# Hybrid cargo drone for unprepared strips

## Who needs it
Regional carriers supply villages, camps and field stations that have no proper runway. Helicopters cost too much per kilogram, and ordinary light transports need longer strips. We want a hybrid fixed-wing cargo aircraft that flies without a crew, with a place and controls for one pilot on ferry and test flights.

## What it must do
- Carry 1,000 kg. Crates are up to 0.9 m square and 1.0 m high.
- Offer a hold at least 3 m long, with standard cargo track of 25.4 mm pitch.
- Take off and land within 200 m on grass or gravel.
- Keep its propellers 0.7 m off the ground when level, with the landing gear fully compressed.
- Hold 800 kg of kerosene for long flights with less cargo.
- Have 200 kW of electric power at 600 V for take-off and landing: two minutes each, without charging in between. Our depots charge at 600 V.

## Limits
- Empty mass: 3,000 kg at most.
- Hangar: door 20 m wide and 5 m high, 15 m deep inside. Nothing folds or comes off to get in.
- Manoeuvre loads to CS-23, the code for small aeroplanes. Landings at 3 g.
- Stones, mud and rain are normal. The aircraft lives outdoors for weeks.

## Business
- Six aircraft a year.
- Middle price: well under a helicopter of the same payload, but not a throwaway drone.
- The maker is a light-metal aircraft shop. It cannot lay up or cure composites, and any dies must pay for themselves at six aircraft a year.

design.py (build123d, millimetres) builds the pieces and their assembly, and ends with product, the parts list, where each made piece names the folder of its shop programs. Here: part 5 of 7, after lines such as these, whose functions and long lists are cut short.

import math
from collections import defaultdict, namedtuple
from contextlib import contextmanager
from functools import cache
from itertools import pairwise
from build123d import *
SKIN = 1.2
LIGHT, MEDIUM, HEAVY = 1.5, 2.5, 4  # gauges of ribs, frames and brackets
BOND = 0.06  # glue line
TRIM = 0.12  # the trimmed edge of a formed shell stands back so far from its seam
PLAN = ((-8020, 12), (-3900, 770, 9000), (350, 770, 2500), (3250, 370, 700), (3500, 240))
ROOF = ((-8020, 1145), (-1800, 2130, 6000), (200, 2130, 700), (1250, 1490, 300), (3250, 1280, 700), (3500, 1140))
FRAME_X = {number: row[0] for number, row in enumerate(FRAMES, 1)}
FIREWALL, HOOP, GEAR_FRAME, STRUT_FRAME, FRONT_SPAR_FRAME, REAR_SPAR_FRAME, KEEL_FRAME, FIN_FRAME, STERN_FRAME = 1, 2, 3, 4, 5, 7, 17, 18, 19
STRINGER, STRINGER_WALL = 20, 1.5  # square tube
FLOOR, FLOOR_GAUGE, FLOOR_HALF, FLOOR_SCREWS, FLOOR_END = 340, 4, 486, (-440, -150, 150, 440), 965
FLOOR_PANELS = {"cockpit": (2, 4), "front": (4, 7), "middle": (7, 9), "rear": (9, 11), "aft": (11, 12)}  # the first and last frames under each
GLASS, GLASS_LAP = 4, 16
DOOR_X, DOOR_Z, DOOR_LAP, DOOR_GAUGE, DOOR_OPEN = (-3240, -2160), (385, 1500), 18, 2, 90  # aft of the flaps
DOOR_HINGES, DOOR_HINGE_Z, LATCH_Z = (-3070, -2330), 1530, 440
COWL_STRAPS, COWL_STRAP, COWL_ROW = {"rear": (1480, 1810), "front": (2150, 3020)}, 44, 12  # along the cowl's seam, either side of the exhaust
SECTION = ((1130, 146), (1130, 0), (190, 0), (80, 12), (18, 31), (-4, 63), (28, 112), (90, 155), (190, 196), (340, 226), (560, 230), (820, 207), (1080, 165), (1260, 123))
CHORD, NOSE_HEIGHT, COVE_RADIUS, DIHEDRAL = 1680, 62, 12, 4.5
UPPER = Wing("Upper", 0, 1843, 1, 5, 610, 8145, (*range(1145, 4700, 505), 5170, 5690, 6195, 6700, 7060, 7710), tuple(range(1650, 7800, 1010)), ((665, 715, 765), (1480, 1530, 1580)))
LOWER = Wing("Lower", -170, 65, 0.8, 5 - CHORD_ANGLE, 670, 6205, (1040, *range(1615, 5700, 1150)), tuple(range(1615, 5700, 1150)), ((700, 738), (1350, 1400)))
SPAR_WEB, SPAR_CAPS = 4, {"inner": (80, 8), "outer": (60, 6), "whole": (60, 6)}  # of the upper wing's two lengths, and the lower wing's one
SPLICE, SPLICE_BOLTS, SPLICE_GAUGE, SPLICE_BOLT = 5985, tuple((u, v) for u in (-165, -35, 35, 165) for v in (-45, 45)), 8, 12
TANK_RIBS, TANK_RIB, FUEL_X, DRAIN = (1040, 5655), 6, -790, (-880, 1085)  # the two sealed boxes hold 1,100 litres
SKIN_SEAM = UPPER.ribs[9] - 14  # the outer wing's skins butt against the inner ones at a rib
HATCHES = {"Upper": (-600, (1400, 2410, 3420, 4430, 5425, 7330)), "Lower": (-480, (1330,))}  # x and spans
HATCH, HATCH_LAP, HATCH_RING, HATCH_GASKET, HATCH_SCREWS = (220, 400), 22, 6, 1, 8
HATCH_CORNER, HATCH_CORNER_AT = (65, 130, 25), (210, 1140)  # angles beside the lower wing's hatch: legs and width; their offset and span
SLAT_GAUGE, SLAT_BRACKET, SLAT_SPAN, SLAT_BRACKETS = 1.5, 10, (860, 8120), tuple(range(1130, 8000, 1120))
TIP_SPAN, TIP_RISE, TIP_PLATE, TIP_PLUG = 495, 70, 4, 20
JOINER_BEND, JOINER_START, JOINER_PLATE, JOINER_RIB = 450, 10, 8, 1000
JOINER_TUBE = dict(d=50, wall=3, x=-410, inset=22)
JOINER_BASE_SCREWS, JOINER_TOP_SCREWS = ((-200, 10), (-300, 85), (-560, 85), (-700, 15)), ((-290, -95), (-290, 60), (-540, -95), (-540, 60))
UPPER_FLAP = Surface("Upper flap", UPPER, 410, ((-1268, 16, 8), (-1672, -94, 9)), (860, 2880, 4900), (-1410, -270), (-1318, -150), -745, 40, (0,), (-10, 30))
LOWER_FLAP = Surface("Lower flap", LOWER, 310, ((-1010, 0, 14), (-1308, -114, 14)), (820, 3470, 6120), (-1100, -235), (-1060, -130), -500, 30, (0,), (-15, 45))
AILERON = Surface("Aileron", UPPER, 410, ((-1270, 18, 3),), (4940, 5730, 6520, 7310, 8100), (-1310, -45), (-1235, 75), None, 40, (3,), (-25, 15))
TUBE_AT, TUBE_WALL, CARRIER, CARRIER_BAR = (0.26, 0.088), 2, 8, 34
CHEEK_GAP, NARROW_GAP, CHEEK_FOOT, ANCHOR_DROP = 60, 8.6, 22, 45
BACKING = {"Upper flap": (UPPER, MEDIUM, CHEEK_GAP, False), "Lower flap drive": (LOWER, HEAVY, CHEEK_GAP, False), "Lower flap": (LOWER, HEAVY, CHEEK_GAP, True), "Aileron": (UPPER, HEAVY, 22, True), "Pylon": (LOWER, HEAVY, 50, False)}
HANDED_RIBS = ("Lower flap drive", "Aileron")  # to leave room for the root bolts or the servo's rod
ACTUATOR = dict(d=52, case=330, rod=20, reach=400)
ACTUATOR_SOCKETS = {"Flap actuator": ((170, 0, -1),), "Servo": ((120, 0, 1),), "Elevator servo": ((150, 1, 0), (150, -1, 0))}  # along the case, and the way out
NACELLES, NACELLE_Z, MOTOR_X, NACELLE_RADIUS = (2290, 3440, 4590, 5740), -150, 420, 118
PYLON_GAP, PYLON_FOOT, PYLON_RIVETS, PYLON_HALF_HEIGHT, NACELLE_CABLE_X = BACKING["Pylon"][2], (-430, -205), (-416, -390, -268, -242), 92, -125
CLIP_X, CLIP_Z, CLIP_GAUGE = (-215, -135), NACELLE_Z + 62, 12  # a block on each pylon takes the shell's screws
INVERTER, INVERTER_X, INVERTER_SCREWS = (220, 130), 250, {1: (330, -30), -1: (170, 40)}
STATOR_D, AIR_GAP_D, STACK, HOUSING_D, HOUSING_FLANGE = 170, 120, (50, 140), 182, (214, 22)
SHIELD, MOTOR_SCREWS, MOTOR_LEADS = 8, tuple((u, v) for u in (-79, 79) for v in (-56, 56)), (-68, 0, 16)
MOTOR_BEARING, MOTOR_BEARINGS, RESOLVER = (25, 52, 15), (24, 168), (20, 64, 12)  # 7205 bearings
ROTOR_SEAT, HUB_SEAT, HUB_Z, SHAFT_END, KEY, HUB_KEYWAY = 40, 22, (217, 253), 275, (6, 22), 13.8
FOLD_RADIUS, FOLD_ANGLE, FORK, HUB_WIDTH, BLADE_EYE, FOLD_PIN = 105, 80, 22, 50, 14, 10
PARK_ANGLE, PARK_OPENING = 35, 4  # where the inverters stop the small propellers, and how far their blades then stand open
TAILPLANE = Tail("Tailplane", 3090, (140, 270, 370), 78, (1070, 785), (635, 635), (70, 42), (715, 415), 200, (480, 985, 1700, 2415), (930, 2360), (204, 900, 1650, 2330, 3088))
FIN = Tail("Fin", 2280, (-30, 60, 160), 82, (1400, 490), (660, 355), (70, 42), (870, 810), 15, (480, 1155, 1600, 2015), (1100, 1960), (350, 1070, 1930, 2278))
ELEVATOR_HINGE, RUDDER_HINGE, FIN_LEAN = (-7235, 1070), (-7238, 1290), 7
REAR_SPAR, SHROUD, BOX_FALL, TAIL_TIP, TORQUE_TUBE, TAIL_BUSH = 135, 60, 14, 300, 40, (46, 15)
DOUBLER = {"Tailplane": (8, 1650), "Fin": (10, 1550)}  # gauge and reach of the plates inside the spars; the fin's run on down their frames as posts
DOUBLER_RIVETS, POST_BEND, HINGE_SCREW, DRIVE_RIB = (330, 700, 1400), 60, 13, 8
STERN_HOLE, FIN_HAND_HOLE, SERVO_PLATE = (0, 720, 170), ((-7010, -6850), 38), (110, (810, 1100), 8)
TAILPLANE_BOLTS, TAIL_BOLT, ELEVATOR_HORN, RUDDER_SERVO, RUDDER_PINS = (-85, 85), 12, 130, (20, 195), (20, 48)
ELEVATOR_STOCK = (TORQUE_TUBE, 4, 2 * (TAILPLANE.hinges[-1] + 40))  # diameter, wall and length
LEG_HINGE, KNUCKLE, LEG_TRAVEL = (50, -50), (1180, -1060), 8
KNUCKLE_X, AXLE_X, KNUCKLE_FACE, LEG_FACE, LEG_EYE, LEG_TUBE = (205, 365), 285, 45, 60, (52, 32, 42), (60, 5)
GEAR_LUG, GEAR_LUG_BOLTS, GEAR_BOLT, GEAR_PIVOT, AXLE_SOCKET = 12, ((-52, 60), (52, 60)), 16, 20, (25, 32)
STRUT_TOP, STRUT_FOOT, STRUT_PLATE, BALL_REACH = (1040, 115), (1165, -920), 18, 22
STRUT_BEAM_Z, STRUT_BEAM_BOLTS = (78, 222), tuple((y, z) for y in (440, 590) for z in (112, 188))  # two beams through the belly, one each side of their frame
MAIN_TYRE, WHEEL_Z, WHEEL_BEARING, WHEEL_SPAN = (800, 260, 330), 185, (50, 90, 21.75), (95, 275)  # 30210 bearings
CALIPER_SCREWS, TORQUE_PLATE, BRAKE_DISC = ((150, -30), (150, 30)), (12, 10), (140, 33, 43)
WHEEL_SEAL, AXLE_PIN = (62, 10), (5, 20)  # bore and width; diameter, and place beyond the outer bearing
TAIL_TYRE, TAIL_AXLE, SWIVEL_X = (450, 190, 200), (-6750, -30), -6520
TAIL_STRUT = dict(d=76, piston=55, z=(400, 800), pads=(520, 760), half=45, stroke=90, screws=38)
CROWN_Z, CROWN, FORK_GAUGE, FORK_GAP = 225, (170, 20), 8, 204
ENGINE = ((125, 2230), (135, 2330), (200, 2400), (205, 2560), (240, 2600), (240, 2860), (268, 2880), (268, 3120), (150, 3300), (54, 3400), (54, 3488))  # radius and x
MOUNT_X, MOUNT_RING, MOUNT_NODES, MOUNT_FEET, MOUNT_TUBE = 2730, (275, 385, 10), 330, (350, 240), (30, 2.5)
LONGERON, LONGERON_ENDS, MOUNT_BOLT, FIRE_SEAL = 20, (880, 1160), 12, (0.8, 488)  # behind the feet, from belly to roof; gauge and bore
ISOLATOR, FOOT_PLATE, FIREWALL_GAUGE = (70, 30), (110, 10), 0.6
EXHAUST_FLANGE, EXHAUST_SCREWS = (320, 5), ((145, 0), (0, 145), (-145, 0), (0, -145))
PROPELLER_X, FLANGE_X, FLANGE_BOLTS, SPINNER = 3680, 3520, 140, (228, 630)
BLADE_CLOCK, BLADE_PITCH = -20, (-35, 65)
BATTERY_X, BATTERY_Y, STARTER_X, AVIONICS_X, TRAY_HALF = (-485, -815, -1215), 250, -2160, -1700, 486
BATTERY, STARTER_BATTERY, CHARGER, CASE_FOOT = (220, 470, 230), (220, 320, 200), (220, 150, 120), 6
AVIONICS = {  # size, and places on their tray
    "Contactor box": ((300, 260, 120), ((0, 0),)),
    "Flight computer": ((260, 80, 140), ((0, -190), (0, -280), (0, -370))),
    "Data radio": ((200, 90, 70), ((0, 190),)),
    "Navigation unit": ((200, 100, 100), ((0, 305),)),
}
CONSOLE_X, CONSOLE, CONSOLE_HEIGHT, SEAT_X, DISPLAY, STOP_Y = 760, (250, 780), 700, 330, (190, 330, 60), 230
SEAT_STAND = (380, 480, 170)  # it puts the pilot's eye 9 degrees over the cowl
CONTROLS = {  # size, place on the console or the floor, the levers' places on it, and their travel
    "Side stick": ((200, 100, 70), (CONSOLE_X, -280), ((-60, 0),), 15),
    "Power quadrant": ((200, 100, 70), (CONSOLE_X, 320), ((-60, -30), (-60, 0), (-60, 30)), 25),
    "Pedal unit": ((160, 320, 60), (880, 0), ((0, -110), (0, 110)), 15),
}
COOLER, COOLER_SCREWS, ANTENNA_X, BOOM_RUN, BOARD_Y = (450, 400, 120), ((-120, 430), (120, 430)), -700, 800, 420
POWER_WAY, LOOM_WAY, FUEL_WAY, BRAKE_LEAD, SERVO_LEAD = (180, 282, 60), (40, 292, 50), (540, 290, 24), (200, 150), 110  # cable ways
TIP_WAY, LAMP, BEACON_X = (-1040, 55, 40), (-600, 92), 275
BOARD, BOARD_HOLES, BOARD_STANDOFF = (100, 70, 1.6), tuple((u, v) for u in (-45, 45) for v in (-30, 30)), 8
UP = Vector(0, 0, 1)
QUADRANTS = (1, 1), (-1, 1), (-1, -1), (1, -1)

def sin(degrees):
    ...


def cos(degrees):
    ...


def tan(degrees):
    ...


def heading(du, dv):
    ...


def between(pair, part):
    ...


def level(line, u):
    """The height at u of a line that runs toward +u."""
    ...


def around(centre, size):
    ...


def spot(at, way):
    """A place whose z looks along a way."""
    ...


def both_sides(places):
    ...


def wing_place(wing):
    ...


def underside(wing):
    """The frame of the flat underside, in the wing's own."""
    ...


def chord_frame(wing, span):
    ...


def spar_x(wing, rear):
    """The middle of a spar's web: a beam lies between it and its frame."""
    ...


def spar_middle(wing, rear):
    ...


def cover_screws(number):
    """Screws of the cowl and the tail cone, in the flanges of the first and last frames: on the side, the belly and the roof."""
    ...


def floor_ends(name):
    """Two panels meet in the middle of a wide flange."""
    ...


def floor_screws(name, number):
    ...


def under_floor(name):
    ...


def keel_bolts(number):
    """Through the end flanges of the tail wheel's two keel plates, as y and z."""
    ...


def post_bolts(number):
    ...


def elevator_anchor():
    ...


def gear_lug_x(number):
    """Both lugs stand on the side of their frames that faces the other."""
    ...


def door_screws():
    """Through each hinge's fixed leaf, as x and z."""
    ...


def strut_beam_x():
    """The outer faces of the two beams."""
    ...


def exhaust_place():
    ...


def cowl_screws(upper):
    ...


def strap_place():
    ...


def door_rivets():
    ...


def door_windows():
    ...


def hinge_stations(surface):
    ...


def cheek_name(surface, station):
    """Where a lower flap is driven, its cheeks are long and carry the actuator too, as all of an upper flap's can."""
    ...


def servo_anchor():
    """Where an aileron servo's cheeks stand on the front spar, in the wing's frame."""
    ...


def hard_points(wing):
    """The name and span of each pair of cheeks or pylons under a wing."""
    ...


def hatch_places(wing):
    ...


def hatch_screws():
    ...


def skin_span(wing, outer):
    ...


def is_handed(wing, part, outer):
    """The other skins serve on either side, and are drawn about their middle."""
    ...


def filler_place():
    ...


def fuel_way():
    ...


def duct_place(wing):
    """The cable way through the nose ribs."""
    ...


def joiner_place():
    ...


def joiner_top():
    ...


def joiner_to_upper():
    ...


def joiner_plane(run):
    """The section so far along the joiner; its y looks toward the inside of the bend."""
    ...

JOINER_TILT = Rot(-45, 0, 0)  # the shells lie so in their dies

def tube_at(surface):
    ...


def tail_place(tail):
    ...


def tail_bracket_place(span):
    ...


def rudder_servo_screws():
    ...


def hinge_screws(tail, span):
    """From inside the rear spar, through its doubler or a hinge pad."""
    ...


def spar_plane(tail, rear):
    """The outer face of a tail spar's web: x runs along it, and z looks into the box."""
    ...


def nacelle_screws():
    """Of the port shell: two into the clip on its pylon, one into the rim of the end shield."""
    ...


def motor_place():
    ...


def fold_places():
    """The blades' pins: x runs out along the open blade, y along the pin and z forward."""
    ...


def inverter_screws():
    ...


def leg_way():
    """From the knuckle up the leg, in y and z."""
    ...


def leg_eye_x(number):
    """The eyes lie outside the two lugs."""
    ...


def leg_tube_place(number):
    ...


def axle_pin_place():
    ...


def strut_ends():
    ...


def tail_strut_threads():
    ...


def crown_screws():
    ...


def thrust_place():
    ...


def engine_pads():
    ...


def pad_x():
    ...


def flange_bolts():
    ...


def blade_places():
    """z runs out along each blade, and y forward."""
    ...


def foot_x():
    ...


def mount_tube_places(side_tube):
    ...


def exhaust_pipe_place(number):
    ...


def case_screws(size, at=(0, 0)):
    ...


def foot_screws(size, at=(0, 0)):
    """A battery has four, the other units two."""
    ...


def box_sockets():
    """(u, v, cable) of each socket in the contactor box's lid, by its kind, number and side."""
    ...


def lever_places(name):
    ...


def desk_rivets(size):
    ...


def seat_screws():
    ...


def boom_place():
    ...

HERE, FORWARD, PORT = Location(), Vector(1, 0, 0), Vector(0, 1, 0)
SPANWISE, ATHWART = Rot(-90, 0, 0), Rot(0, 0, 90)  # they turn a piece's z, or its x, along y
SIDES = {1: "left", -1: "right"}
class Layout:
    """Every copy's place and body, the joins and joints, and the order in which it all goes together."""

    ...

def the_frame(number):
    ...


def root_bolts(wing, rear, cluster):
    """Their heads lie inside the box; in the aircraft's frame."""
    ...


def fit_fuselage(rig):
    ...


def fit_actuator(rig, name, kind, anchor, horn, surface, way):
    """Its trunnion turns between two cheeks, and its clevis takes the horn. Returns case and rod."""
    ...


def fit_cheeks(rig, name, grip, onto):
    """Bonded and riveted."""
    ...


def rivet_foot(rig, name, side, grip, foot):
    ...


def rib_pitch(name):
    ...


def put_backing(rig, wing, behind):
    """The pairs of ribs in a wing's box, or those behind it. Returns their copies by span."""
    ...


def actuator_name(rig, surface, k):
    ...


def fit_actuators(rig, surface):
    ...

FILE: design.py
def fit_surface(rig, surface, skin, servos=None):
    """A flap or an aileron, its hinges and its actuators; the frame is the wing's underside."""
    name, spans, side = rig.hand(surface.name.lower()), surface.stations, rig.side
    for station in hinge_stations(surface):
        with rig.within(Pos(0, station, 0), handed=False):
            fit_cheeks(rig, cheek_name(surface, station), HEAVY + SKIN, skin)
    servos = servos or fit_actuators(rig, surface)
    with rig.group(name, Vector(-400, 0, -120 * (surface is not AILERON))), rig.within(body=name):
        places = [Pos(x, 0, z) * Rot(0, -droop, 0) for x, z, droop in surface.elements]
        x, z = tube_at(surface)
        length, tubes, plates = spans[-1] - spans[0] + 100, [], None
        for k, station in enumerate(spans):
            if k:
                middle = (station + spans[k - 1]) / 2
                for e, place in enumerate(places):
                    core = rig.fit(f"{surface.name} core", Pos(0, middle, 0) * place, PORT * length, tubes[e : e + 1])
                    rig.fit(element_name(surface, e, k, side), Pos(0, middle, 0) * place, PORT * length, core + plates)
            plates = rig.fit(carrier_name(surface, k), Pos(0, station, 0), PORT * length if k else None, tubes)
            if not k:
                tubes = rig.fit(f"{surface.name} tube", [place * Pos(x, station - CARRIER / 2, z) * SPANWISE for place in places], PORT * 50, plates)
            if surface is not AILERON:
                rig.fit("Hinge hub", Pos(surface.hinge[0], station, surface.hinge[1]) * SPANWISE, -PORT * 70, plates, "press")
        for station, way in ((spans[0], -1), (spans[-1], 1)):
            for place, torque_tube in zip(places, tubes):
                rig.fit(f"Tube plug {surface.tube}", place * spot((x, station + way * CARRIER / 2, z), PORT * way), PORT * way * 15, [torque_tube], "press")
    for k, station in enumerate(spans):
        rod = f"{actuator_name(rig, surface, k)} rod"
        with rig.within(Pos(0, station, 0), handed=False):
            if station in hinge_stations(surface):
                rig.pivot(surface.hinge, NARROW_GAP if surface is AILERON else CHEEK_GAP)
            if k in surface.driven:
                with rig.within(way_in=surface is AILERON and (lambda start: [UP * math.copysign(40, start.Z), PORT * 300])):
                    rig.pivot(surface.horn, NARROW_GAP, rod)
    rig.joint(name, "airframe", (surface.hinge[0], spans[1], surface.hinge[1]), -PORT, range=list(surface.travel))
    rig.drive(name, servos[:2], *((280, 450, 50) if surface is AILERON else (1100, 1700, 5)), brake=surface is not AILERON)


def element_name(surface, element, bay, side):
    dark = {UPPER_FLAP: ((1, 1, -1), (1, 2, -1), (0, 1, -1), (0, 2, 1)), LOWER_FLAP: ((1, 1, -1),), AILERON: ()}[surface]
    return f"{surface.name} skin" + " ochre" * ((element, bay, side) in dark)


def carrier_name(surface, k):
    if surface is AILERON and k == 0:
        return "Aileron end rib"
    return f"{surface.name} {'horn ' * (k in surface.driven)}carrier"


def cap_ribs(rig, wing, ribs, behind):
    """A cap on the side of each flanged rib. Returns their copies by span."""
    faces, caps = {span: [HEAVY / 2] for span in wing.ribs if not behind}, defaultdict(list)
    for name, span in hard_points(wing):
        _, gauge, gap, in_cove = BACKING[name]
        y = gap / 2 + gauge + HEAVY / 2
        if in_cove == behind:
            faces[span] = [y, -y if name in HANDED_RIBS else y - rib_pitch(name)]
    for span, row in faces.items():
        with rig.within(Pos(0, span, 0), handed=False):
            for y, rib in zip(row, ribs[span]):
                caps[span] += rig.put(f"{wing.name} {'cove' if behind else 'rib'} cap", Pos(0, y, 0), [rib])
    rig.step([copy for copies in caps.values() for copy in copies], UP * 100)
    return caps

def fit_wing(rig, wing):
    """Built up from its lower skin; the top skin closes it."""
    title, aft = f"{wing.name} wing", -Plane(underside(wing)).x_dir
    parts, spars = ("inner", "outer") if wing is UPPER else ("whole",), {}

    def panel(part, outer, way, onto):
        name = f"{'Outer wing' if outer else title} {part}"
        if is_handed(wing, part.split()[0], outer):
            return rig.fit(rig.hand(name), HERE, way, onto)
        return rig.fit(name, Pos(0, sum(skin_span(wing, outer)) / 2, 0), way, onto)

    def skin(part, way, rows=()):
        """The inner panel and the outer; a lower wing's are one."""
        inner = panel(part, False, way, [row[0] for row in rows])
        return inner, inner if wing is LOWER else panel(part, True, way or PORT * 50, [copy for row in rows for copy in row])

    bottom = skin("bottom skin", None)
    beneath = {"whole": bottom[0], "inner": bottom[0] + bottom[1], "outer": bottom[1]}
    spar_name = lambda rear, part: rig.hand(f"{wing.name} {'rear' if rear else 'front'} spar" + f" {part}" * (wing is UPPER))
    spars[False] = [copy for part in parts for copy in rig.fit(spar_name(False, part), HERE, UP * 300, beneath[part])]
    for place in hatch_places(wing):
        rig.fit("Hatch ring", place * Pos(0, 0, SKIN), UP * 50, bottom[place.position.Y > SKIN_SEAM])
    if wing is LOWER:
        (offset, span), x = HATCH_CORNER_AT, HATCHES[wing.name][0]
        rig.fit("Hatch corner", [underside(wing) * Plane((x - way * offset, span, -MEDIUM / 2), x_dir=FORWARD * way, z_dir=PORT).location for way in (1, -1)], -UP * 50, bottom[0])
    if wing is UPPER:
        with rig.within(servo_anchor(), handed=False):
            fit_cheeks(rig, "Actuator", HEAVY + SPAR_WEB, spars[False][1:])
        with rig.within(underside(wing)):
            servo = fit_actuators(rig, AILERON)
    on_spar = lambda rear, span: spars[rear][wing is UPPER and span > SPLICE :][:1]
    ribs = {span: rig.put(f"{title} rib", Pos(0, span, 0)) for span in wing.ribs} | put_backing(rig, wing, False)
    rig.step([copy for copies in ribs.values() for copy in copies], aft * 700)
    if wing is UPPER:
        with rig.group(rig.hand("root tank rib"), aft * 700):
            ribs[TANK_RIBS[0]] = rig.fit("Root tank rib", Pos(0, TANK_RIBS[0], 0))
            outlet = [spot((fuel_way()[0], TANK_RIBS[0] - TANK_RIB / 2, fuel_way()[1]), -PORT)]
            rig.drive_in("Tank outlet", outlet, 82)
            rig.drive_in("Nut M16", [outlet[0] * Pos(0, 0, -TANK_RIB) * Rot(180, 0, 0)], 76)
        ribs[TANK_RIBS[1]] = rig.fit("Tank rib", Pos(0, TANK_RIBS[1], 0), aft * 700)
    spars[True] = [copy for part in parts for copy in rig.put(spar_name(True, part), HERE, beneath[part])]
    for copy in spars[True]:
        rig.step([copy], aft * 45, aft * 275 + UP * 14)
    for span, rib in ribs.items():
        rig.join(rib, bottom[span > SKIN_SEAM] + on_spar(False, span) + on_spar(True, span))
    if wing is UPPER:
        with rig.within(underside(wing)):
            rig.fit("Tank drain", Pos(DRAIN) * Rot(180, 0, 0), -UP * 30, bottom[0])
        for rear, out in ((False, FORWARD), (True, -FORWARD)):
            with rig.within(Pos(spar_x(wing, rear), SPLICE, spar_middle(wing, rear)), way_in=lambda start: [FORWARD * math.copysign(50, start.X), UP * 300]):
                splice = rig.fit("Spar splice", Pos(out * (SPAR_WEB + SPLICE_GAUGE) / 2) * ATHWART, out * 100, spars[rear])
                rig.bolt([spot(Vector(0, u, v) - out * SPAR_WEB / 2, -out) for u, v in SPLICE_BOLTS], SPLICE_BOLT, SPAR_WEB + SPLICE_GAUGE, splice)
    cove_ribs = put_backing(rig, wing, True)
    rig.step([copy for copies in cove_ribs.values() for copy in copies], aft * 200)
    rig.step([copy for span in wing.nose_ribs for copy in rig.put(f"{title} nose rib", Pos(0, span, 0), on_spar(False, span))], -aft * 100)
    cove = skin("cove", aft * 300, [spars[True]])
    with rig.within(underside(wing)):
        fit_surface(rig, UPPER_FLAP if wing is UPPER else LOWER_FLAP, bottom[0])
        if wing is UPPER:
            fit_surface(rig, AILERON, cove[1], servo)
    if wing is UPPER:
        rig.fit("Joiner nut plate", joiner_to_upper() * Pos(0, 0, SKIN + JOINER_PLATE / 2) * SPANWISE, UP * 300, bottom[1])
    for span in NACELLES * (wing is LOWER):
        with rig.within(Pos(0, span, 0), handed=False):
            for side in SIDES:
                pylon_plate = rig.fit(f"Pylon {SIDES[side]}", HERE, -UP * 100, bottom[0])
                with rig.within(underside(LOWER)):
                    rivet_foot(rig, "Pylon", side, HEAVY + SKIN, pylon_plate)
                rig.fit("Nacelle clip", Pos(0, 0, CLIP_Z) * Rot(90 - 90 * side, 0, 0), PORT * side * 60, pylon_plate)
    nose = skin("nose skin", -aft * 500, [spars[False]])
    caps = cap_ribs(rig, wing, ribs, False) | cap_ribs(rig, wing, cove_ribs, True)
    top = skin("top skin", UP * 300, spars.values())
    for span, rib in cove_ribs.items():
        rig.join(rib, on_spar(True, span) + cove[span > SKIN_SEAM])
    for span, edge in (ribs | caps).items():
        rig.join(edge, top[span > SKIN_SEAM])
    gauge = TIP_PLATE if wing is UPPER else JOINER_PLATE
    end = rig.fit(f"{wing.name} end plate", chord_frame(wing, wing.tip + gauge / 2), PORT * 100, [spars[False][-1], spars[True][-1], *top[1], *bottom[1]])
    if wing is UPPER:
        brackets = [copy for span in SLAT_BRACKETS for copy in rig.put("Slat bracket", Pos(0, span, 0), nose[span > SKIN_SEAM])]
        rig.step(brackets, Vector(200, 0, 100))
        for part, under in ((0.25, brackets[:4]), (0.75, brackets[3:])):
            rig.fit("Slat", Pos(0, between(SLAT_SPAN, part), 0), Vector(300, 0, 100), under)
        rig.fit("Filler cap", filler_place(), Plane(filler_place()).z_dir * 50, top[0])
        with rig.within(chord_frame(UPPER, UPPER.tip + TIP_PLATE)):
            plug = rig.fit("Tip plug", Pos(0, TIP_PLUG / 2, 0), PORT * 50, end)
            shells = [rig.fit(rig.hand(f"Tip {half} shell"), Pos(0, TRIM, 0), UP * way * 300, plug + end)[0] for half, way in (("lower", -1), ("upper", 1))]
            with rig.within(Pos(0, TIP_SPAN + 2 * TRIM, 0)):
                rib = rig.fit("Tip rib", Pos(0, MEDIUM / 2, 0), PORT * 50, shells)
                rig.fit(rig.hand("Navigation lamp"), Pos(LAMP[0], MEDIUM, LAMP[1]) * SPANWISE, PORT * 50, rib)
    return nose[0]


def bolt_wing(rig, wing):
    """The inner bolts go in from the cabin, the outer ones through the first hatch."""
    hatch = wing_place(wing) * hatch_places(wing)[0]

    def from_the_cabin(start):
        inboard = Vector(0, 1, tan(DIHEDRAL)) * (400 - start.Y)
        return [inboard, *rig.by_the_door(start + inboard)]

    def by_the_hatch(start):
        return [(hatch * Pos(30 if start.X < hatch.position.X else -30, 0, 70)).position - start, Plane(hatch).z_dir * -400]

    for rear in (False, True):
        for cluster, way_in in zip(wing.root_bolts, (from_the_cabin, by_the_hatch)):
            with rig.within(way_in=way_in):
                rig.drive_in("Root bolt", root_bolts(wing, rear, cluster), 75)


def shut_hatches(rig, wing):
    with rig.within(wing_place(wing)):
        places = [place * Rot(180, 0, 0) for place in hatch_places(wing)]
        rig.fit("Hatch gasket", places, -UP * 50)
        rig.fit("Hatch cover", [place * Pos(0, 0, HATCH_GASKET) for place in places], -UP * 50)
        rig.drive_in("Hatch screw", [place * Pos(*point, HATCH_GASKET + SKIN) for place in places for point in hatch_screws()], 14)


def fit_wings(rig):
    for side in SIDES:
        with rig.within(side=side):
            for wing in (UPPER, LOWER):
                with rig.within(wing_place(wing)), rig.group(rig.hand(f"{wing.name.lower()} wing"), PORT * 1200):
                    nose = fit_wing(rig, wing)
                bolt_wing(rig, wing)
            fit_joiner(rig)
            for wing in (UPPER, LOWER):
                shut_hatches(rig, wing)
            rig.fit(rig.hand("Root cover"), HERE, -UP * 150, [f"{rig.hand(name)}-1" for name in ("Cabin lower corner", "Nose lower corner", "Lower wing bottom skin")])
            with rig.within(wing_place(LOWER)):
                rig.fit(rig.hand("Glove"), HERE, Vector(0, 500, 0), nose)
                for k, span in enumerate(NACELLES):
                    name = f"propeller {SIDES[side]} {k + 1}"
                    with rig.within(Pos(0, span, 0), handed=False):
                        fit_nacelle(rig, name)


def fit_joiner(rig):
    with rig.within(joiner_place()):
        rib_place = lambda run: joiner_plane(run).offset(JOINER_PLATE / 2).location * SPANWISE
        with rig.group(rig.hand("joiner frame"), PORT * 600):
            spar = rig.fit("Joiner spar", Pos(JOINER_TUBE["x"], 0, 0) * ATHWART)
            ribs = rig.fit("Joiner base rib", rib_place(JOINER_PLATE), -PORT * 30, spar, "weld") + rig.fit("Joiner rib", rib_place(JOINER_RIB), UP * 1100, spar, "weld")
            rig.fit(rig.hand("Joiner inner shell"), JOINER_TILT.inverse(), Vector(0, -200, 200), ribs)
            rig.fit("Joiner foot", joiner_top() * Pos(0, 0, -JOINER_PLATE / 2) * SPANWISE, UP * 30, spar, "weld")
        with rig.within(way_in=lambda start: [Vector(0, 60, -300)]):
            for x, z in JOINER_BASE_SCREWS:
                rig.screw([spot((x, JOINER_PLATE, z), PORT)], 8, 20)
        for x, y in JOINER_TOP_SCREWS:
            rig.screw([joiner_top() * spot((x, y, -JOINER_PLATE), -UP)], 8, 20)
        shell = rig.fit(rig.hand("Joiner outer shell"), JOINER_TILT.inverse(), Vector(0, 200, -40), ribs)
        if rig.side < 0:
            rig.fit("Air data boom", boom_place(), PORT * 100, shell)


def fit_nacelle(rig, name):
    with rig.within(motor_place()):
        with rig.group(f"{name} motor", UP * 100):
            spin = Rot(0, 0, PARK_ANGLE)

            def bearing(place, way):
                rings = rig.put("Motor bearing outer", place) + rig.put("Motor bearing inner", place, body=name)
                rig.step(rings, way)
                return rings

            housing = rig.fit("Motor housing")
            front = bearing(Pos(0, 0, MOTOR_BEARINGS[1] + MOTOR_BEARING[2]) * Rot(180, 0, 0), -UP * 200)
            rig.join(front[:1], housing)
            with rig.group(f"{name} core", -UP * 290):  # the rotor is pressed on its shaft at the bench, shimmed inside its stator
                shaft = rig.fit("Motor shaft", spin, None, front[1:], "press", name)
                motor = rig.put("Motor stator", onto=housing) + rig.put("Motor rotor", HERE, shaft, "press", name)
                rig.step(motor, UP * 260)
            rig.join(bearing(Pos(0, 0, MOTOR_BEARINGS[0]), -UP * 50)[1:], shaft, "press")
            rig.fit("Wave spring", Pos(0, 0, MOTOR_BEARINGS[0] - 2), -UP * 30)
            shield = rig.fit("End shield", HERE, -UP * 50)
            rig.step(rig.put("Resolver stator", onto=shield) + rig.put("Resolver rotor", onto=shaft, body=name), -UP * 30)
        rig.screw([spot((u, v, -HEAVY), -UP) for u, v in MOTOR_SCREWS], 8, 25)
    rig.fit("Inverter", HERE, -UP * 200)
    rig.screw([place * Pos(0, 0, HEAVY) for place in inverter_screws()], 8, 20)
    for side in SIDES:
        rig.fit(f"Nacelle shell {SIDES[side]}", HERE, PORT * side * 200)
    rig.drive_in("Tapping screw", both_sides(nacelle_screws()), 20)
    with rig.within(motor_place() * spin, body=name):
        rig.joint(name, "airframe", (0, 0, sum(STACK) / 2))
        rig.drive(name, motor, 68, 90, 21000)  # 25 kW at 3,500 rpm
        rig.fit("Key", HERE, PORT * 20, shaft, "press")
        hub = rig.fit("Folding hub", HERE, UP * 80, shaft)  # with retaining compound
        rig.fit("Hub nut", Pos(0, 0, HUB_Z[1]), UP * 30)
        for letter, place in zip("ab", fold_places()):
            fold, travel = f"{name} blade {letter}", [-PARK_OPENING, FOLD_ANGLE - PARK_OPENING]
            with rig.within(place):
                blade = rig.fit("Folding blade", Rot(0, FOLD_ANGLE - PARK_OPENING, 0), FORWARD * 100, body=fold)
                rig.drive_in("Blade pin", [Pos(0, -FORK / 2, 0) * SPANWISE], 60)
                rig.joint(fold, name, axis=-PORT, range=travel, holds_by="load")
            rig.stops += [{"joint": fold, "at": end, "between": blade + hub} for end in travel]
        rig.fit("Small spinner", HERE, UP * 120)
        rig.fit("Spinner screw", Pos(0, 0, SHAFT_END + 6), UP * 140)


def fit_keel(rig, belly):
    """Two frames and the plates between them, bolted together aside. Returns the frames."""
    with rig.group("keel", UP * 2300):
        frames = {FIN_FRAME: rig.fit(f"Frame {FIN_FRAME}", onto=belly)}
        plates = [copy for side in SIDES.values() for copy in rig.fit(f"Keel plate {side}", HERE, FORWARD * 100, belly + frames[FIN_FRAME])]
        frames[KEEL_FRAME] = rig.fit(f"Frame {KEEL_FRAME}", HERE, FORWARD * 100, belly + plates)
        for number, way in ((FIN_FRAME, 1), (KEEL_FRAME, -1)):
            rig.bolt([spot((FRAME_X[number], y, z), -FORWARD * way) for y, z in keel_bolts(number)], TAIL_BOLT, 2 * HEAVY)
    return frames


def fit_tail_strut(rig):
    with rig.within(Pos(SWIVEL_X, 0, 0)):
        strut = rig.put("Tail strut cylinder") + rig.put("Tail strut piston", body="tail strut")
        rig.step(strut + rig.put("Tail strut head", body="tail swivel"), -UP * 450)
        with rig.within(way_in=lambda start: [UP * 1200]):
            rig.screw([place * Pos(0, 0, -HEAVY) * Rot(180, 0, 0) for place in tail_strut_threads()], TAIL_BOLT, 20)
        rig.joint("tail strut", "airframe", (0, 0, TAIL_STRUT["pads"][0]), UP, "slide", range=[0, TAIL_STRUT["stroke"]], holds_by=strut)
        rig.joint("tail swivel", "tail strut", (0, 0, CROWN_Z + CROWN[1] + 40))


def fit_elevator_servo(rig):
    rig.fit("Servo plate", Pos(FRAME_X[FIN_FRAME] + HEAVY, 0, 0), FORWARD * 100, the_frame(FIN_FRAME))
    with rig.within(elevator_anchor()):
        fit_cheeks(rig, "Actuator", 2 * HEAVY + SERVO_PLATE[2], the_frame(FIN_FRAME))
    z = ELEVATOR_HINGE[1] - ELEVATOR_HORN
    return fit_actuator(rig, "elevator servo", "Elevator servo", (FRAME_X[FIN_FRAME] - ANCHOR_DROP, z), (ELEVATOR_HINGE[0], z), "elevator", -FORWARD * 700)


def fit_moving_tail(rig, tail, title, torque_tube):
    """Ribs and hinge brackets are threaded on the torque tube, and two shells close over them."""
    body, ribs = title.lower(), []
    for span in sorted((*tail.moving_ribs[:-1], *tail.hinges)):
        way = PORT * (tail.span - span + 30)
        if span in tail.hinges:
            with rig.group(f"{body} hinge {len(rig.places['Tail bush']) + 1}", way):
                bracket = rig.fit("Tail hinge bracket", tail_bracket_place(span))
                rig.fit("Tail bush", Pos(0, span, 0) * SPANWISE, PORT * 20, bracket)
        else:
            ribs += rig.fit(f"{title} rib {len(ribs) + 1}", Pos(0, span, 0), way, torque_tube, "weld", body)
    shells = [rig.fit(f"{title} shell {letter}", HERE, UP * way * 120, ribs, body=body)[0] for letter, way in (("A", 1), ("B", -1))]
    rig.fit(f"{title} rib {len(ribs) + 1}", Pos(0, tail.moving_ribs[-1], 0), PORT * 30, shells, body=body)


def screw_hinges(rig, tail, spar):
    for span in tail.hinges:
        if span > DOUBLER[tail.name][1]:
            rig.fit("Hinge pad", Pos(REAR_SPAR + MEDIUM, span, 0), FORWARD * 60, spar)
        rig.screw(hinge_screws(tail, span), 8, 30)


def fit_tail_spar(rig, tail, rear, way):
    """With its doubler bonded in. Returns both."""
    name = f"{tail.name} {'rear' if rear else 'front'}"
    with rig.group(f"{name.lower()} spar", *way):
        spar = rig.fit(f"{name} spar")
        return spar + rig.fit(f"{name} {'doubler' if tail is TAILPLANE else 'post'}", HERE, spar_plane(tail, rear).z_dir * 60, spar)


def rivet_doublers(rig, tail, spars):
    for rear, (spar, _) in spars.items():
        plane = spar_plane(tail, rear)
        rig.rivet([spot(plane.from_local_coords((run, 0)), -plane.z_dir) for run in DOUBLER_RIVETS], MEDIUM + DOUBLER[tail.name][0], [spar])


def on_webs(tail, spars, span):
    """What a rib's cleats lie on."""
    return [pair[span < DOUBLER[tail.name][1]] for pair in spars.values()]


def close_fixed_tail(rig, tail, spars):
    shells = [rig.fit(f"{tail.name} shell {letter}", HERE, UP * way * 150, spars)[0] for letter, way in (("A", 1), ("B", -1))]
    return rig.fit(f"{tail.name} tip rib", Pos(0, tail.span + TRIM + MEDIUM / 2, 0), PORT * 30, shells)


def bolt_to_stern(rig, places, grip):
    """The bay between the last two frames is reached through the hand hole in the last."""

    def way_in(start):
        if start.X > FRAME_X[FIN_FRAME]:
            return rig.by_the_door(start)
        if start.X < FRAME_X[STERN_FRAME]:
            return [-FORWARD * 40, PORT * (TAILPLANE.span + 200)]
        low = min(start.Z, level(ROOF, FRAME_X[STERN_FRAME]) - 30)
        return [Vector((FRAME_X[FIN_FRAME] + FRAME_X[STERN_FRAME]) / 2 - start.X, math.copysign(60, start.Y) - start.Y, low - start.Z), UP * (STERN_HOLE[1] - low), -FORWARD * 2000]

    with rig.within(way_in=way_in):
        for place in places:
            rig.bolt([place], TAIL_BOLT, grip)


def fit_tail(rig, elevator_servo):
    sides, webs = (HERE, Rot(180, 0, 0)), MEDIUM + DOUBLER["Tailplane"][0]
    with rig.within(tail_place(TAILPLANE)):
        spars = {rear: fit_tail_spar(rig, TAILPLANE, rear, [PORT * 3300]) for rear in (True, False)}
    for number, way in ((STERN_FRAME, 1), (FIN_FRAME, -1)):
        bolt_to_stern(rig, [spot((FRAME_X[number] + way * webs, y, ELEVATOR_HINGE[1]), FORWARD * way) for y in TAILPLANE_BOLTS], webs + HEAVY + SERVO_PLATE[2] * (way < 0))
    with rig.within(tail_place(TAILPLANE)):
        with rig.group("elevator", -FORWARD * 300):
            torque_tube = rig.fit("Elevator tube", Pos(0, -ELEVATOR_STOCK[2] / 2, 0) * SPANWISE, body="elevator")
            rig.fit("Elevator horn", HERE, PORT * (TAILPLANE.span + 30), torque_tube, "weld", "elevator")
            for half in sides:
                with rig.within(half):
                    fit_moving_tail(rig, TAILPLANE, "Elevator", torque_tube)
        rig.pivot((0, -ELEVATOR_HORN), NARROW_GAP, "elevator servo rod")
        rig.joint("elevator", "airframe", axis=-PORT, range=[-30, 20])
        rig.drive("elevator", elevator_servo, 700, 1000, 50)  # 6 kN on the horn, at 25 degrees
        for half in sides:
            with rig.within(half):
                for number, span in enumerate(TAILPLANE.ribs, 1):
                    rig.fit(f"Tailplane rib {number}", Pos(0, span, 0), PORT * (TAILPLANE.span - span), on_webs(TAILPLANE, spars, span))
                screw_hinges(rig, TAILPLANE, spars[True][:1])
                rivet_doublers(rig, TAILPLANE, spars)
                close_fixed_tail(rig, TAILPLANE, [spar for spar, _ in spars.values()])
    with rig.group("fin", UP * 400), rig.within(tail_place(FIN)):
        spars = {True: fit_tail_spar(rig, FIN, True, [])}
        rivet_doublers(rig, FIN, spars)
        with rig.group("rudder", -FORWARD * 200):
            foot = Pos(0, RUDDER_SERVO[1] + 6, 0) * SPANWISE
            torque_tube = rig.fit("Rudder tube", foot, body="rudder")
            fit_moving_tail(rig, FIN, "Rudder", torque_tube)
            servo = rig.put("Rudder servo case") + rig.put("Rudder servo shaft", SPANWISE, body="rudder")
            rig.step(servo, -PORT * 300)
            with rig.within(body="rudder"):
                rig.bolt([foot * spot((0, TORQUE_TUBE / 2, z), PORT) for z in RUDDER_PINS], 10, TORQUE_TUBE)
        rig.screw(rudder_servo_screws(), 8, 30)
        screw_hinges(rig, FIN, spars[True][:1])
        rig.joint("rudder", "airframe", (0, FIN.hinges[0], 0), PORT, range=[-25, 25])
        rig.drive("rudder", servo, 650, 950, 50)
        ribs = {span: rig.fit(f"Fin rib {number}", Pos(0, span, 0), FORWARD * 100) for number, span in enumerate(FIN.ribs, 1)}
        spars[False] = fit_tail_spar(rig, FIN, False, [FORWARD * 100])
        for span, rib in ribs.items():
            rig.join(rib, on_webs(FIN, spars, span))
        rivet_doublers(rig, FIN, {False: spars[False]})
        tip = close_fixed_tail(rig, FIN, [spar for spar, _ in spars.values()])
        rig.fit("Beacon", Pos(BEACON_X, FIN.span + TRIM + MEDIUM, 0) * SPANWISE, PORT * 50, tip)
    for number, way in ((FIN_FRAME, -1), (STERN_FRAME, 1)):
        gauge = DOUBLER["Fin"][0]
        bolt_to_stern(rig, [spot((FRAME_X[number] + way * gauge, y, z), FORWARD * way) for y, z in post_bolts(number)], gauge + HEAVY)
    for side in SIDES:
        with rig.within(side=side):
            rig.step(rig.put(rig.hand("Tail cone")), -FORWARD * 150, -UP * 900)
            rig.drive_in("Tapping screw", cover_screws(STERN_FRAME), 20)


def fit_main_gear(rig):
    for number, way in ((GEAR_FRAME, -1), (FRONT_SPAR_FRAME, 1)):
        first, last = gear_lug_x(number)
        lug = rig.fit("Gear lug", Pos(first, 0, 0), -UP * 200)
        rig.fit("Leg shim", both_sides([spot((first if way > 0 else last, *LEG_HINGE), -FORWARD * way)]), -FORWARD * way * 20, lug)
        with rig.within(way_in=rig.by_the_door):
            rig.bolt([spot((last if way > 0 else first, y, z), FORWARD * way) for y, z in GEAR_LUG_BOLTS], GEAR_BOLT, GEAR_LUG + HEAVY)
    first, last = strut_beam_x()
    rig.fit("Strut beam", [Pos(x, 0, 0) * ATHWART for x in (first + STRUT_PLATE / 2, last - STRUT_PLATE / 2)], PORT * 2200)
    for side in SIDES:
        with rig.within(side=side):
            leg, up_leg = rig.hand("leg"), Vector(0, *tuple(leg_way())[:2])
            with rig.within(way_in=lambda start: [PORT * (350 - start.Y), *rig.by_the_door(Vector(start.X, 350, start.Z))]):
                rig.bolt([spot((first, y, z), -FORWARD) for y, z in STRUT_BEAM_BOLTS], GEAR_BOLT, last - first)
            axle_place = Pos(AXLE_X, KNUCKLE[0] + KNUCKLE_FACE, KNUCKLE[1]) * SPANWISE * Rot(0, 0, -90)
            with rig.group(leg, -up_leg * 200), rig.within(body=leg):  # quenched and tempered stock, TIG welded hot in a jig
                knuckle, eyes = rig.fit("Knuckle", Pos(AXLE_X, *KNUCKLE) * ATHWART), []
                for number, name in ((GEAR_FRAME, "Front"), (FRONT_SPAR_FRAME, "Rear")):
                    strut = rig.fit(f"{name} leg tube", leg_tube_place(number), up_leg * 50, knuckle, "weld")
                    eye_place = Plane((sum(leg_eye_x(number)) / 2, *LEG_HINGE), x_dir=-up_leg, z_dir=FORWARD).location
                    eyes.append((eye_place, rig.fit("Leg eye", eye_place, up_leg * 50, strut, "weld")))
                under = knuckle
                for name, reach in (("Strut ear", STRUT_PLATE / 2), ("Ear block", STRUT_PLATE + BALL_REACH), ("Strut ear", 1.5 * STRUT_PLATE + 2 * BALL_REACH)):
                    under = rig.fit(name, Pos(KNUCKLE_X[0] - reach, *KNUCKLE) * ATHWART, Vector(-10, 40, 0), under, "weld")
                axle = rig.fit("Axle", axle_place, PORT * 50, knuckle, "weld")
                rig.fit("Torque plate", axle_place, PORT * 320, axle, "weld")
                for place, eye in eyes:
                    rig.fit("Leg bush", place, -FORWARD * 60, eye, "press")
            for number, way in ((GEAR_FRAME, 1), (FRONT_SPAR_FRAME, -1)):
                seat = [spot((gear_lug_x(number)[way > 0], *LEG_HINGE), FORWARD * way)]
                rig.drive_in("Leg bolt", seat, 100)
                rig.nut(seat, GEAR_BOLT, GEAR_LUG)
            rig.joint(leg, "airframe", (0, *LEG_HINGE), FORWARD, range=[0, LEG_TRAVEL], holds_by=fit_strut(rig, leg))
            with rig.within(axle_place, body=leg):
                fit_main_wheel(rig, leg, axle)


def fit_strut(rig, leg):
    top, foot = strut_ends()
    names, down = (rig.hand("strut"), rig.hand("strut piston")), (foot - top).normalized()
    aim = lambda at, way: Plane(at, x_dir=FORWARD - way * way.X, z_dir=way).location
    parts = rig.put("Strut cylinder", aim(top, down), body=names[0]) + rig.put("Strut piston", aim(foot, -down), body=names[1])
    balls = rig.put("Strut ball", spot(top, FORWARD)) + rig.put("Strut ball", spot(foot, FORWARD), body=leg)
    rig.step(parts + balls, PORT * 150)
    for at, body in ((top, "airframe"), (foot, leg)):
        with rig.within(body=body):
            rig.bolt([spot(at - FORWARD * (BALL_REACH + STRUT_PLATE), -FORWARD)], GEAR_BOLT, 2 * (BALL_REACH + STRUT_PLATE))
    rig.joint(names[0], "airframe", top, down, "ball")
    rig.joint(names[1], names[0], top + down * 700, down, "slide")
    rig.loops.append({"between": [names[1], leg], "type": "ball", "at": rig.point(foot)})
    return parts


def fit_main_wheel(rig, leg, axle):
    wheel, (inner, outer), width = rig.hand("wheel"), WHEEL_SPAN, WHEEL_BEARING[2]

    def bearing(place, way):
        rings = rig.put("Wheel bearing cup", place, hub, "press", wheel) + rig.put("Wheel bearing cone", place)
        rig.step(rings, way)

    with rig.group(wheel, UP * 300):
        hub = rig.put("Main wheel", body=wheel)
        rig.step(hub + rig.put("Main tyre", body=wheel))
        bearing(Pos(0, 0, inner + width) * Rot(180, 0, 0), -UP * 80)
        bearing(Pos(0, 0, outer - width), UP * 50)
        rig.fit("Wheel seal", Pos(0, 0, inner - WHEEL_SEAL[1] - 2), -UP * 80, hub, "press", wheel)
    rig.fit("Axle nut", Pos(0, 0, outer), UP * 40)
    rig.fit("Axle pin", axle_pin_place(), FORWARD * 80, axle, "press")  # through the nut's slots, once the bearings' play is set
    rig.fit("Hub cap", HERE, UP * 60, hub, "press", wheel)
    rig.fit("Brake caliper", HERE, FORWARD * 320)
    rig.screw([spot((u, v, TORQUE_PLATE[0]), -UP) for u, v in CALIPER_SCREWS], 10, 30)
    rig.joint(wheel, leg, (0, 0, WHEEL_Z))


def fit_tail_wheel(rig):
    with rig.within(Pos(SWIVEL_X, 0, 0), body="tail swivel"):
        with rig.group("tail fork", -UP * 450):
            crown = rig.fit("Fork crown")
            for side in SIDES:
                rig.fit("Fork cheek", Pos(0, side * (FORK_GAP + FORK_GAUGE) / 2, 0), PORT * side * 50, crown, "weld")
        rig.screw([spot((*point, CROWN_Z), -UP) for point in crown_screws()], TAIL_BOLT, 35)
    with rig.within(Pos(TAIL_AXLE[0], 0, TAIL_AXLE[1]) * SPANWISE, body="tail swivel"):
        rig.step(rig.put("Tail wheel sleeve") + rig.put("Tail wheel", body="tail wheel") + rig.put("Tail tyre", body="tail wheel"), PORT * 400)
        rig.bolt([Pos(0, 0, FORK_GAP / 2 + FORK_GAUGE)], 20, FORK_GAP + 2 * FORK_GAUGE)
        rig.joint("tail wheel", "tail swivel")


def screw_round(rig, points, z, size, length):
    """Screws that go in from behind, each brought in along its own radius."""
    with rig.within(way_in=lambda start: [Vector(start.X, start.Y).normalized() * 700]):
        for u, v in points:
            rig.screw([spot((u, v, z), -UP)], size, length)


def fit_engine(rig):
    x = FRAME_X[FIREWALL]
    rig.fit("Firewall", Pos(x + HEAVY, 0, 0), FORWARD * 100)
    rig.fit("Oil cooler", Pos(foot_x(), 0, 0), FORWARD * 100)
    rig.screw([spot((x, y, z), -FORWARD) for y, z in COOLER_SCREWS], 8, 20)
    with rig.within(thrust_place()):
        feet = [Pos(u * MOUNT_FEET[0], v * MOUNT_FEET[1], foot_x()) * Rot(0, 0, 90 * k) for k, (u, v) in enumerate(QUADRANTS)]
        with rig.group("engine mount", UP * 100):  # TIG welded in a jig
            mount = rig.fit("Mount ring")
            tubes = [rig.fit(name, mount_tube_places(name != "Mount tube"), -UP * 50, mount, "weld") for name in ("Mount tube", "Side mount tube")]
            for foot, *pair in zip(rig.fit("Mount foot", feet, -UP * 50), *tubes):
                rig.join([foot], pair, "weld")
            with rig.within(thrust_place().inverse()):
                for side in SIDES:
                    rig.fit(f"Cowl stay {SIDES[side]}", HERE, PORT * side * 80, mount, "weld")
        rig.drive_in(f"Bolt M{MOUNT_BOLT}x40", [foot * Pos(0, 0, FOOT_PLATE[1]) for foot in feet], 120)
    rig.fit("Fire seal", HERE, FORWARD * 50)
    with rig.within(thrust_place()):
        rig.fit("Isolator", [Pos(u, v, pad_x() - ISOLATOR[1]) for u, v in engine_pads()], UP * 50)
        engine = rig.put("Engine") + rig.put("Engine shaft", body="nose propeller")
        rig.step(engine, UP * 700)
        screw_round(rig, engine_pads(), MOUNT_X, GEAR_BOLT, 75)
    with rig.group("exhaust", -FORWARD * 380, Plane(exhaust_place()).y_dir * 1100):
        pipes = rig.fit("Exhaust flange", thrust_place() * Pos(0, 0, ENGINE[0][1] - EXHAUST_FLANGE[1]))
        for number in (1, 2, 3):
            pipes = rig.fit(f"Exhaust pipe {number}", exhaust_pipe_place(number), Plane(exhaust_pipe_place(number)).z_dir * 50, pipes, "weld")
    with rig.within(thrust_place(), body="nose propeller"):
        with rig.within(body="airframe"):
            screw_round(rig, EXHAUST_SCREWS, ENGINE[0][1] - EXHAUST_FLANGE[1], 8, 20)
        hub = rig.put("Propeller hub")
        unit = hub + rig.put("Spinner")
        rig.joint("nose propeller", "airframe", (0, 0, ENGINE[-1][1] - 40))
        rig.drive("nose propeller", engine, 4900, 5400, 9540)  # 820 kW at 1,590 rpm
        for k, place in enumerate(blade_places(), 1):
            blade = rig.put("Propeller blade", place, body=f"blade pitch {k}")
            unit += blade
            with rig.within(place):
                rig.joint(f"blade pitch {k}", "nose propeller", (0, 0, 130), range=list(BLADE_PITCH))
            rig.drive(f"blade pitch {k}", hub + blade, 300, 450, 20)  # the hub's oil piston
        rig.step(unit, UP * 100)
        screw_round(rig, flange_bolts(), FLANGE_X - 16, 14, 40)
    with rig.group("lower cowl", -UP * 800):
        cowl = rig.fit("Lower cowl")
        for name in COWL_STRAPS:
            rig.fit(f"{name.capitalize()} cowl strap", both_sides([strap_place()]), UP * 60, cowl)
        wall = rig.fit("Intake wall", HERE, UP * 700, cowl)
        rig.fit("Intake floor", HERE, UP * 500, wall)
    rig.drive_in("Tapping screw", cowl_screws(False), 20)
    rig.fit("Upper cowl", HERE, UP * 800)
    rig.drive_in("Tapping screw", cowl_screws(True), 20)


def fit_control(rig, name, gauge):
    """A bought unit with its levers, screwed down from below."""
    size, at, _, travel = CONTROLS[name]
    with rig.within(Pos(0, at[1], 0)):
        unit = rig.put(f"{name} case")
        for k, place in enumerate(lever_places(name), 1):
            body = f"{name.lower()} lever {k}"
            unit += rig.put(f"{name} lever", place, body=body)
            rig.joint(body, "airframe", place.position, *((UP, "ball") if name == "Side stick" else (PORT, "hinge")), range=[-travel, travel], holds_by=[unit[0], unit[-1]])
        rig.step(unit, UP * 60)
        rig.screw([spot((*point, -gauge), -UP) for point in case_screws(size)], 8, 16 if gauge < HEAVY else 20)


def through_door(x, lift=700):
    """Up out of its bay, along the cabin and out by the door."""
    return UP * lift, Vector(sum(DOOR_X) / 2 - x, 0, 0), PORT * 1500, -FORWARD * 1500


def fit_tray(rig, x):
    """The tray is bonded in with its nuts; each unit on it comes out upward, after its own screws."""
    if x == AVIONICS_X:
        units = [(name, size, at) for name, (size, spots) in AVIONICS.items() for at in spots]
    else:
        name, size = ("Starter battery", STARTER_BATTERY) if x == STARTER_X else ("Propulsion battery", BATTERY)
        units = [(name, size, (0, side * BATTERY_Y)) for side in SIDES] + [("Charger", CHARGER, (0, 0))] * (x == STARTER_X)
    screws = [Pos(*point, CASE_FOOT) for _, size, at in units for point in foot_screws(size, at)]
    with rig.group(f"tray {-x}", *through_door(x)):
        deck = rig.fit("Avionics tray" if x == AVIONICS_X else "Battery tray", Pos(0, 0, -MEDIUM), onto=[f"Cabin belly stringer-{k}" for k in (1, 2)])
        rig.join(rig.nut(screws, 8, CASE_FOOT + MEDIUM), deck)
        if x == AVIONICS_X:
            rig.fit("Standoff", [Pos(u, BOARD_Y + v, -MEDIUM) for u, v in BOARD_HOLES], -UP * 20, deck, "press")
            rig.fit("Stop board", Pos(0, BOARD_Y, BOARD_STANDOFF + 2 - MEDIUM), UP * 30)
            rig.fit("Board screw", [Pos(u, BOARD_Y + v, BOARD_STANDOFF + 2 - MEDIUM + BOARD[2]) for u, v in BOARD_HOLES], UP * 20)
    for name, _, at in units:
        rig.step(rig.put(name, Pos(at)), *through_door(x))
    rig.step(rig.put("Bolt M8x20", screws), *through_door(x))


def fit_cockpit(rig, panel):
    for name, x, size in (("Seat stand", SEAT_X, SEAT_STAND), ("Console", CONSOLE_X, CONSOLE)):
        rig.fit(name, Pos(x, 0, 0), UP * 50, panel)
        rig.rivet([Pos(x + u, v, MEDIUM) for u, v in desk_rivets(size)], MEDIUM + FLOOR_GAUGE, panel)
    with rig.within(Pos(CONTROLS["Pedal unit"][1][0], 0, 0)):
        fit_control(rig, "Pedal unit", FLOOR_GAUGE)
    with rig.within(Pos(CONSOLE_X, 0, CONSOLE_HEIGHT)):
        rig.fit("Display", HERE, UP * 60)
        rig.screw([spot((*point, -MEDIUM), -UP) for point in case_screws(DISPLAY)], 8, 16)
        for name in ("Side stick", "Power quadrant"):
            fit_control(rig, name, MEDIUM)
        rig.fit("Stop button", Pos(0, STOP_Y, 0), UP * 60)
        rig.fit("Stop button nut", Pos(0, STOP_Y, -MEDIUM - 6), -UP * 60)


def fit_equipment(rig):
    for x in (*BATTERY_X, AVIONICS_X, STARTER_X):
        with rig.within(Pos(x, 0, TRAY_TOP)):
            fit_tray(rig, x)
    for name in FLOOR_PANELS:
        with rig.within(Pos(0, 0, FLOOR + FLOOR_GAUGE)), rig.group(f"{name} floor", *through_door(sum(floor_ends(name)) / 2, 190)):
            panel = rig.fit(f"{name.capitalize()} floor", Pos(0, 0, -FLOOR_GAUGE))
            if name == "cockpit":
                fit_cockpit(rig, panel)
        for number in under_floor(name):
            with rig.within(way_in=lambda start: through_door(start.X, 420)):
                rig.drive_in("Tapping screw", floor_screws(name, number), 20)
    with rig.within(Pos(SEAT_X, 0, FLOOR + FLOOR_GAUGE + SEAT_STAND[2])):
        rig.step(rig.put("Seat"), UP * 5, -FORWARD * 600, -UP * 90, *through_door(SEAT_X - 600)[1:])
        with rig.within(way_in=lambda start: [-UP * 40, -FORWARD * 600, *through_door(SEAT_X - 600, 300)]):
            rig.screw([spot((*point, -MEDIUM), -UP) for point in seat_screws()], 8, 20)

def fit_door(rig):
    side, middle = level(PLAN, sum(DOOR_X) / 2), sum(DOOR_X) / 2
    with rig.group("door", UP * 21, PORT * 58, -UP * 120, PORT * 200, -FORWARD * 1500), rig.within(Pos(0, side + 0.1, 0), body="door"):
        door = rig.fit("Door")
        rig.fit("Cabin window", [Pos(x, -GLASS / 2, 0) for x in door_windows()], -PORT * 30, door)
        rig.fit("Door stiffener", [Pos(middle, 0, z) for z in (DOOR_Z[0] + 230, DOOR_Z[0] + 620)], -PORT * 60, door)
        with rig.within(Plane((middle, 0, LATCH_Z), x_dir=-FORWARD, z_dir=-PORT).location):
            latch = rig.put("Latch body", onto=door) + rig.put("Latch tongue", body="latch")
            rig.step(latch, UP * 40)
            rig.fit("Latch handle", HERE, -UP * 40, latch[1:], "press", "latch")
            rig.joint("latch", "door", (0, 0, 10), range=[0, 90], holds_by=latch)
        for x in DOOR_HINGES:
            place = Pos(x, 11.9, DOOR_HINGE_Z)
            rig.step(rig.put("Door hinge moving", place) + rig.put("Door hinge fixed", place, body="airframe"), PORT * 30)
        rig.rivet([spot((x, DOOR_GAUGE + HEAVY, z), PORT) for x, z in door_rivets()], HEAVY + DOOR_GAUGE, door)
    rig.rivet([spot((x, side + HEAVY, z), PORT) for x, z in door_screws()], HEAVY + SKIN, ["Cabin side left-1"])
    rig.joint("door", "airframe", (DOOR_HINGES[0], side + 12, DOOR_HINGE_Z), FORWARD, range=[0, DOOR_OPEN], after={"latch": 90}, holds_by="hand")


def lay_out():
    rig = Layout()
    elevator_servo = fit_fuselage(rig)
    fit_main_gear(rig)
    fit_tail_wheel(rig)
    fit_wings(rig)
    fit_tail(rig, elevator_servo)
    fit_engine(rig)
    fit_equipment(rig)
    fit_door(rig)
    lay_cables(rig)
    return rig


# Cables and hoses
# 600 V rail: six 4.5 kWh batteries, 56 A each, through the contactor box (400 A) to eight inverters, 42 A and 55 A peak each,
#   by 2 x 10 mm2 cables with a screened CAN pair. Each inverter drives its motor (3 x 10 mm2) and reads its resolver.
#   The batteries are charged through the same box (2 x 10 mm2): in cruise by a 5 kW charger from the 28 V rail (2 x 70 mm2, 190 A), on the ground from a socket, 40 A.
# 28 V rail: starter-generator 300 A and two batteries, through the breakers in the contactor box. One loom (2 x 2.5 mm2 and CAN) reaches each of:
#   four flap actuators with their brakes, 15 A; two aileron servos, 15 A; the rudder's and each of the elevator's two channels, 20 A;
#   two wheel brakes, 6 A; the engine's governor, 5 A; the oil cooler's fan, 10 A; side stick, power quadrant and pedals, 0.2 A;
#   three flight computers, radio, navigation unit, display and air data boom, 1 to 2 A; three lamps, 0.4 A.
# Stop button: its two contacts feed the stop board, whose relay holds the coils of the 600 V contactors and the engine's fuel valve.

POWER, LOOM, HOSE = (14, "orange rubber"), (6, "white plastic"), (14, "black rubber")
TRAY_TOP = SKIN + BOND + STRINGER + MEDIUM


def lane(way, number, pitch):
    """One of seven places side by side in a cable way."""
    turn, reach = 60 * number, pitch * (number > 0)
    return way[0] + reach * cos(turn), way[1] + reach * sin(turn)


def on_box(rig, kind, number=0, side=1, rise=45):
    """Up out of a socket in the contactor box's lid."""
    u, v, _ = box_sockets()[kind, number, side * rig.side]
    top = TRAY_TOP + AVIONICS["Contactor box"][0][2]
    return [(AVIONICS_X + u, v * rig.side, top + z) for z in (0, rise)]


def from_box(rig, number, kind="loom"):
    """Into a cable way. Returns the corners so far, and the lane's y and z."""
    y, z = lane(POWER_WAY, number, 15) if kind == "power" else lane(LOOM_WAY, number % 7, 8 + 6 * (number > 6))
    start = on_box(rig, kind, number)
    return rig.corners(*start, (start[0][0] + (-30 if kind == "tail" else 40), y, z)), y, z


def on_case(x, y, size):
    return x, y, TRAY_TOP + size[2]


def lay_power(rig):
    for number, x in enumerate(BATTERY_X):
        start, y, z = from_box(rig, (6, 1, 0)[number], "power")
        rig.cable(POWER, start, rig.corners((x - 100, y, z), (x - 55, BATTERY_Y - 25, 318), (x, BATTERY_Y, 318), on_case(x, BATTERY_Y, BATTERY)))
    duct = duct_place(LOWER)
    for number, span in zip((2, 3, 4, 5), NACELLES):
        start, y, z = from_box(rig, number, "power")
        x, height = lane(duct, number, 15)
        route = [start, rig.corners((LOWER.x + x, y, z))]
        with rig.within(wing_place(LOWER)):
            route.append(rig.corners((x, 420, height + 32), (x, 540, height + 32), (x, 640, height), (x, span - 150, height)))
            with rig.within(Pos(0, span, 0)):
                back, front = around(INVERTER_X, INVERTER[0])
                with rig.within(underside(LOWER)):
                    route.append(rig.corners((NACELLE_CABLE_X, 0, 60), (NACELLE_CABLE_X, 0, -110)))
                rig.cable(POWER, *route, rig.corners((40, 0, NACELLE_Z), (back, 0, NACELLE_Z)))
                z = NACELLE_Z - MOTOR_LEADS[0]
                rig.cable((10, POWER[1]), rig.corners((front, 0, z - 30), (front + 16, 0, z - 30), (MOTOR_X - 14, 0, z), (MOTOR_X + STACK[0] - 16, 0, z)))
                rig.cable((4, LOOM[1]), rig.corners((front, 0, NACELLE_Z - 25), (MOTOR_X, 0, NACELLE_Z - 25)))


def into_cove(rig, number, wing):
    """Behind the rear spar frame to a wing's root. Returns the corners so far, and the lane's x and z in the underside frame."""
    start, y, z = from_box(rig, number)
    x, cove = FRAME_X[REAR_SPAR_FRAME] - 45 - 8 * number, lane((-SECTION[0][0] * wing.scale + 50, 62), number, 8)
    riser = [(x, 560, 200), (x, 560, 380), (x + 30, 700, 480), (x + 30, 700, 1600), (x, 500, 1700)] if wing is UPPER else [(x, 420, 200)]
    route = start + rig.corners((x, y, z), (x, y, 200), *riser)
    with rig.within(wing_place(wing) * underside(wing)):
        return route + rig.corners((cove[0], 520, cove[1])), *cove


def actuator_socket(rig, body, anchor, horn, kind, number=0):
    x, u, v = ACTUATOR_SOCKETS[kind][number]
    with rig.within(Pos(anchor[0], 0, anchor[1]) * Rot(0, -heading(horn[0] - anchor[0], horn[1] - anchor[1]), 0), body=body):
        return rig.corners(*((x, u * reach, v * reach) for reach in (ACTUATOR["d"] / 2 + 28, ACTUATOR["d"] / 2)))
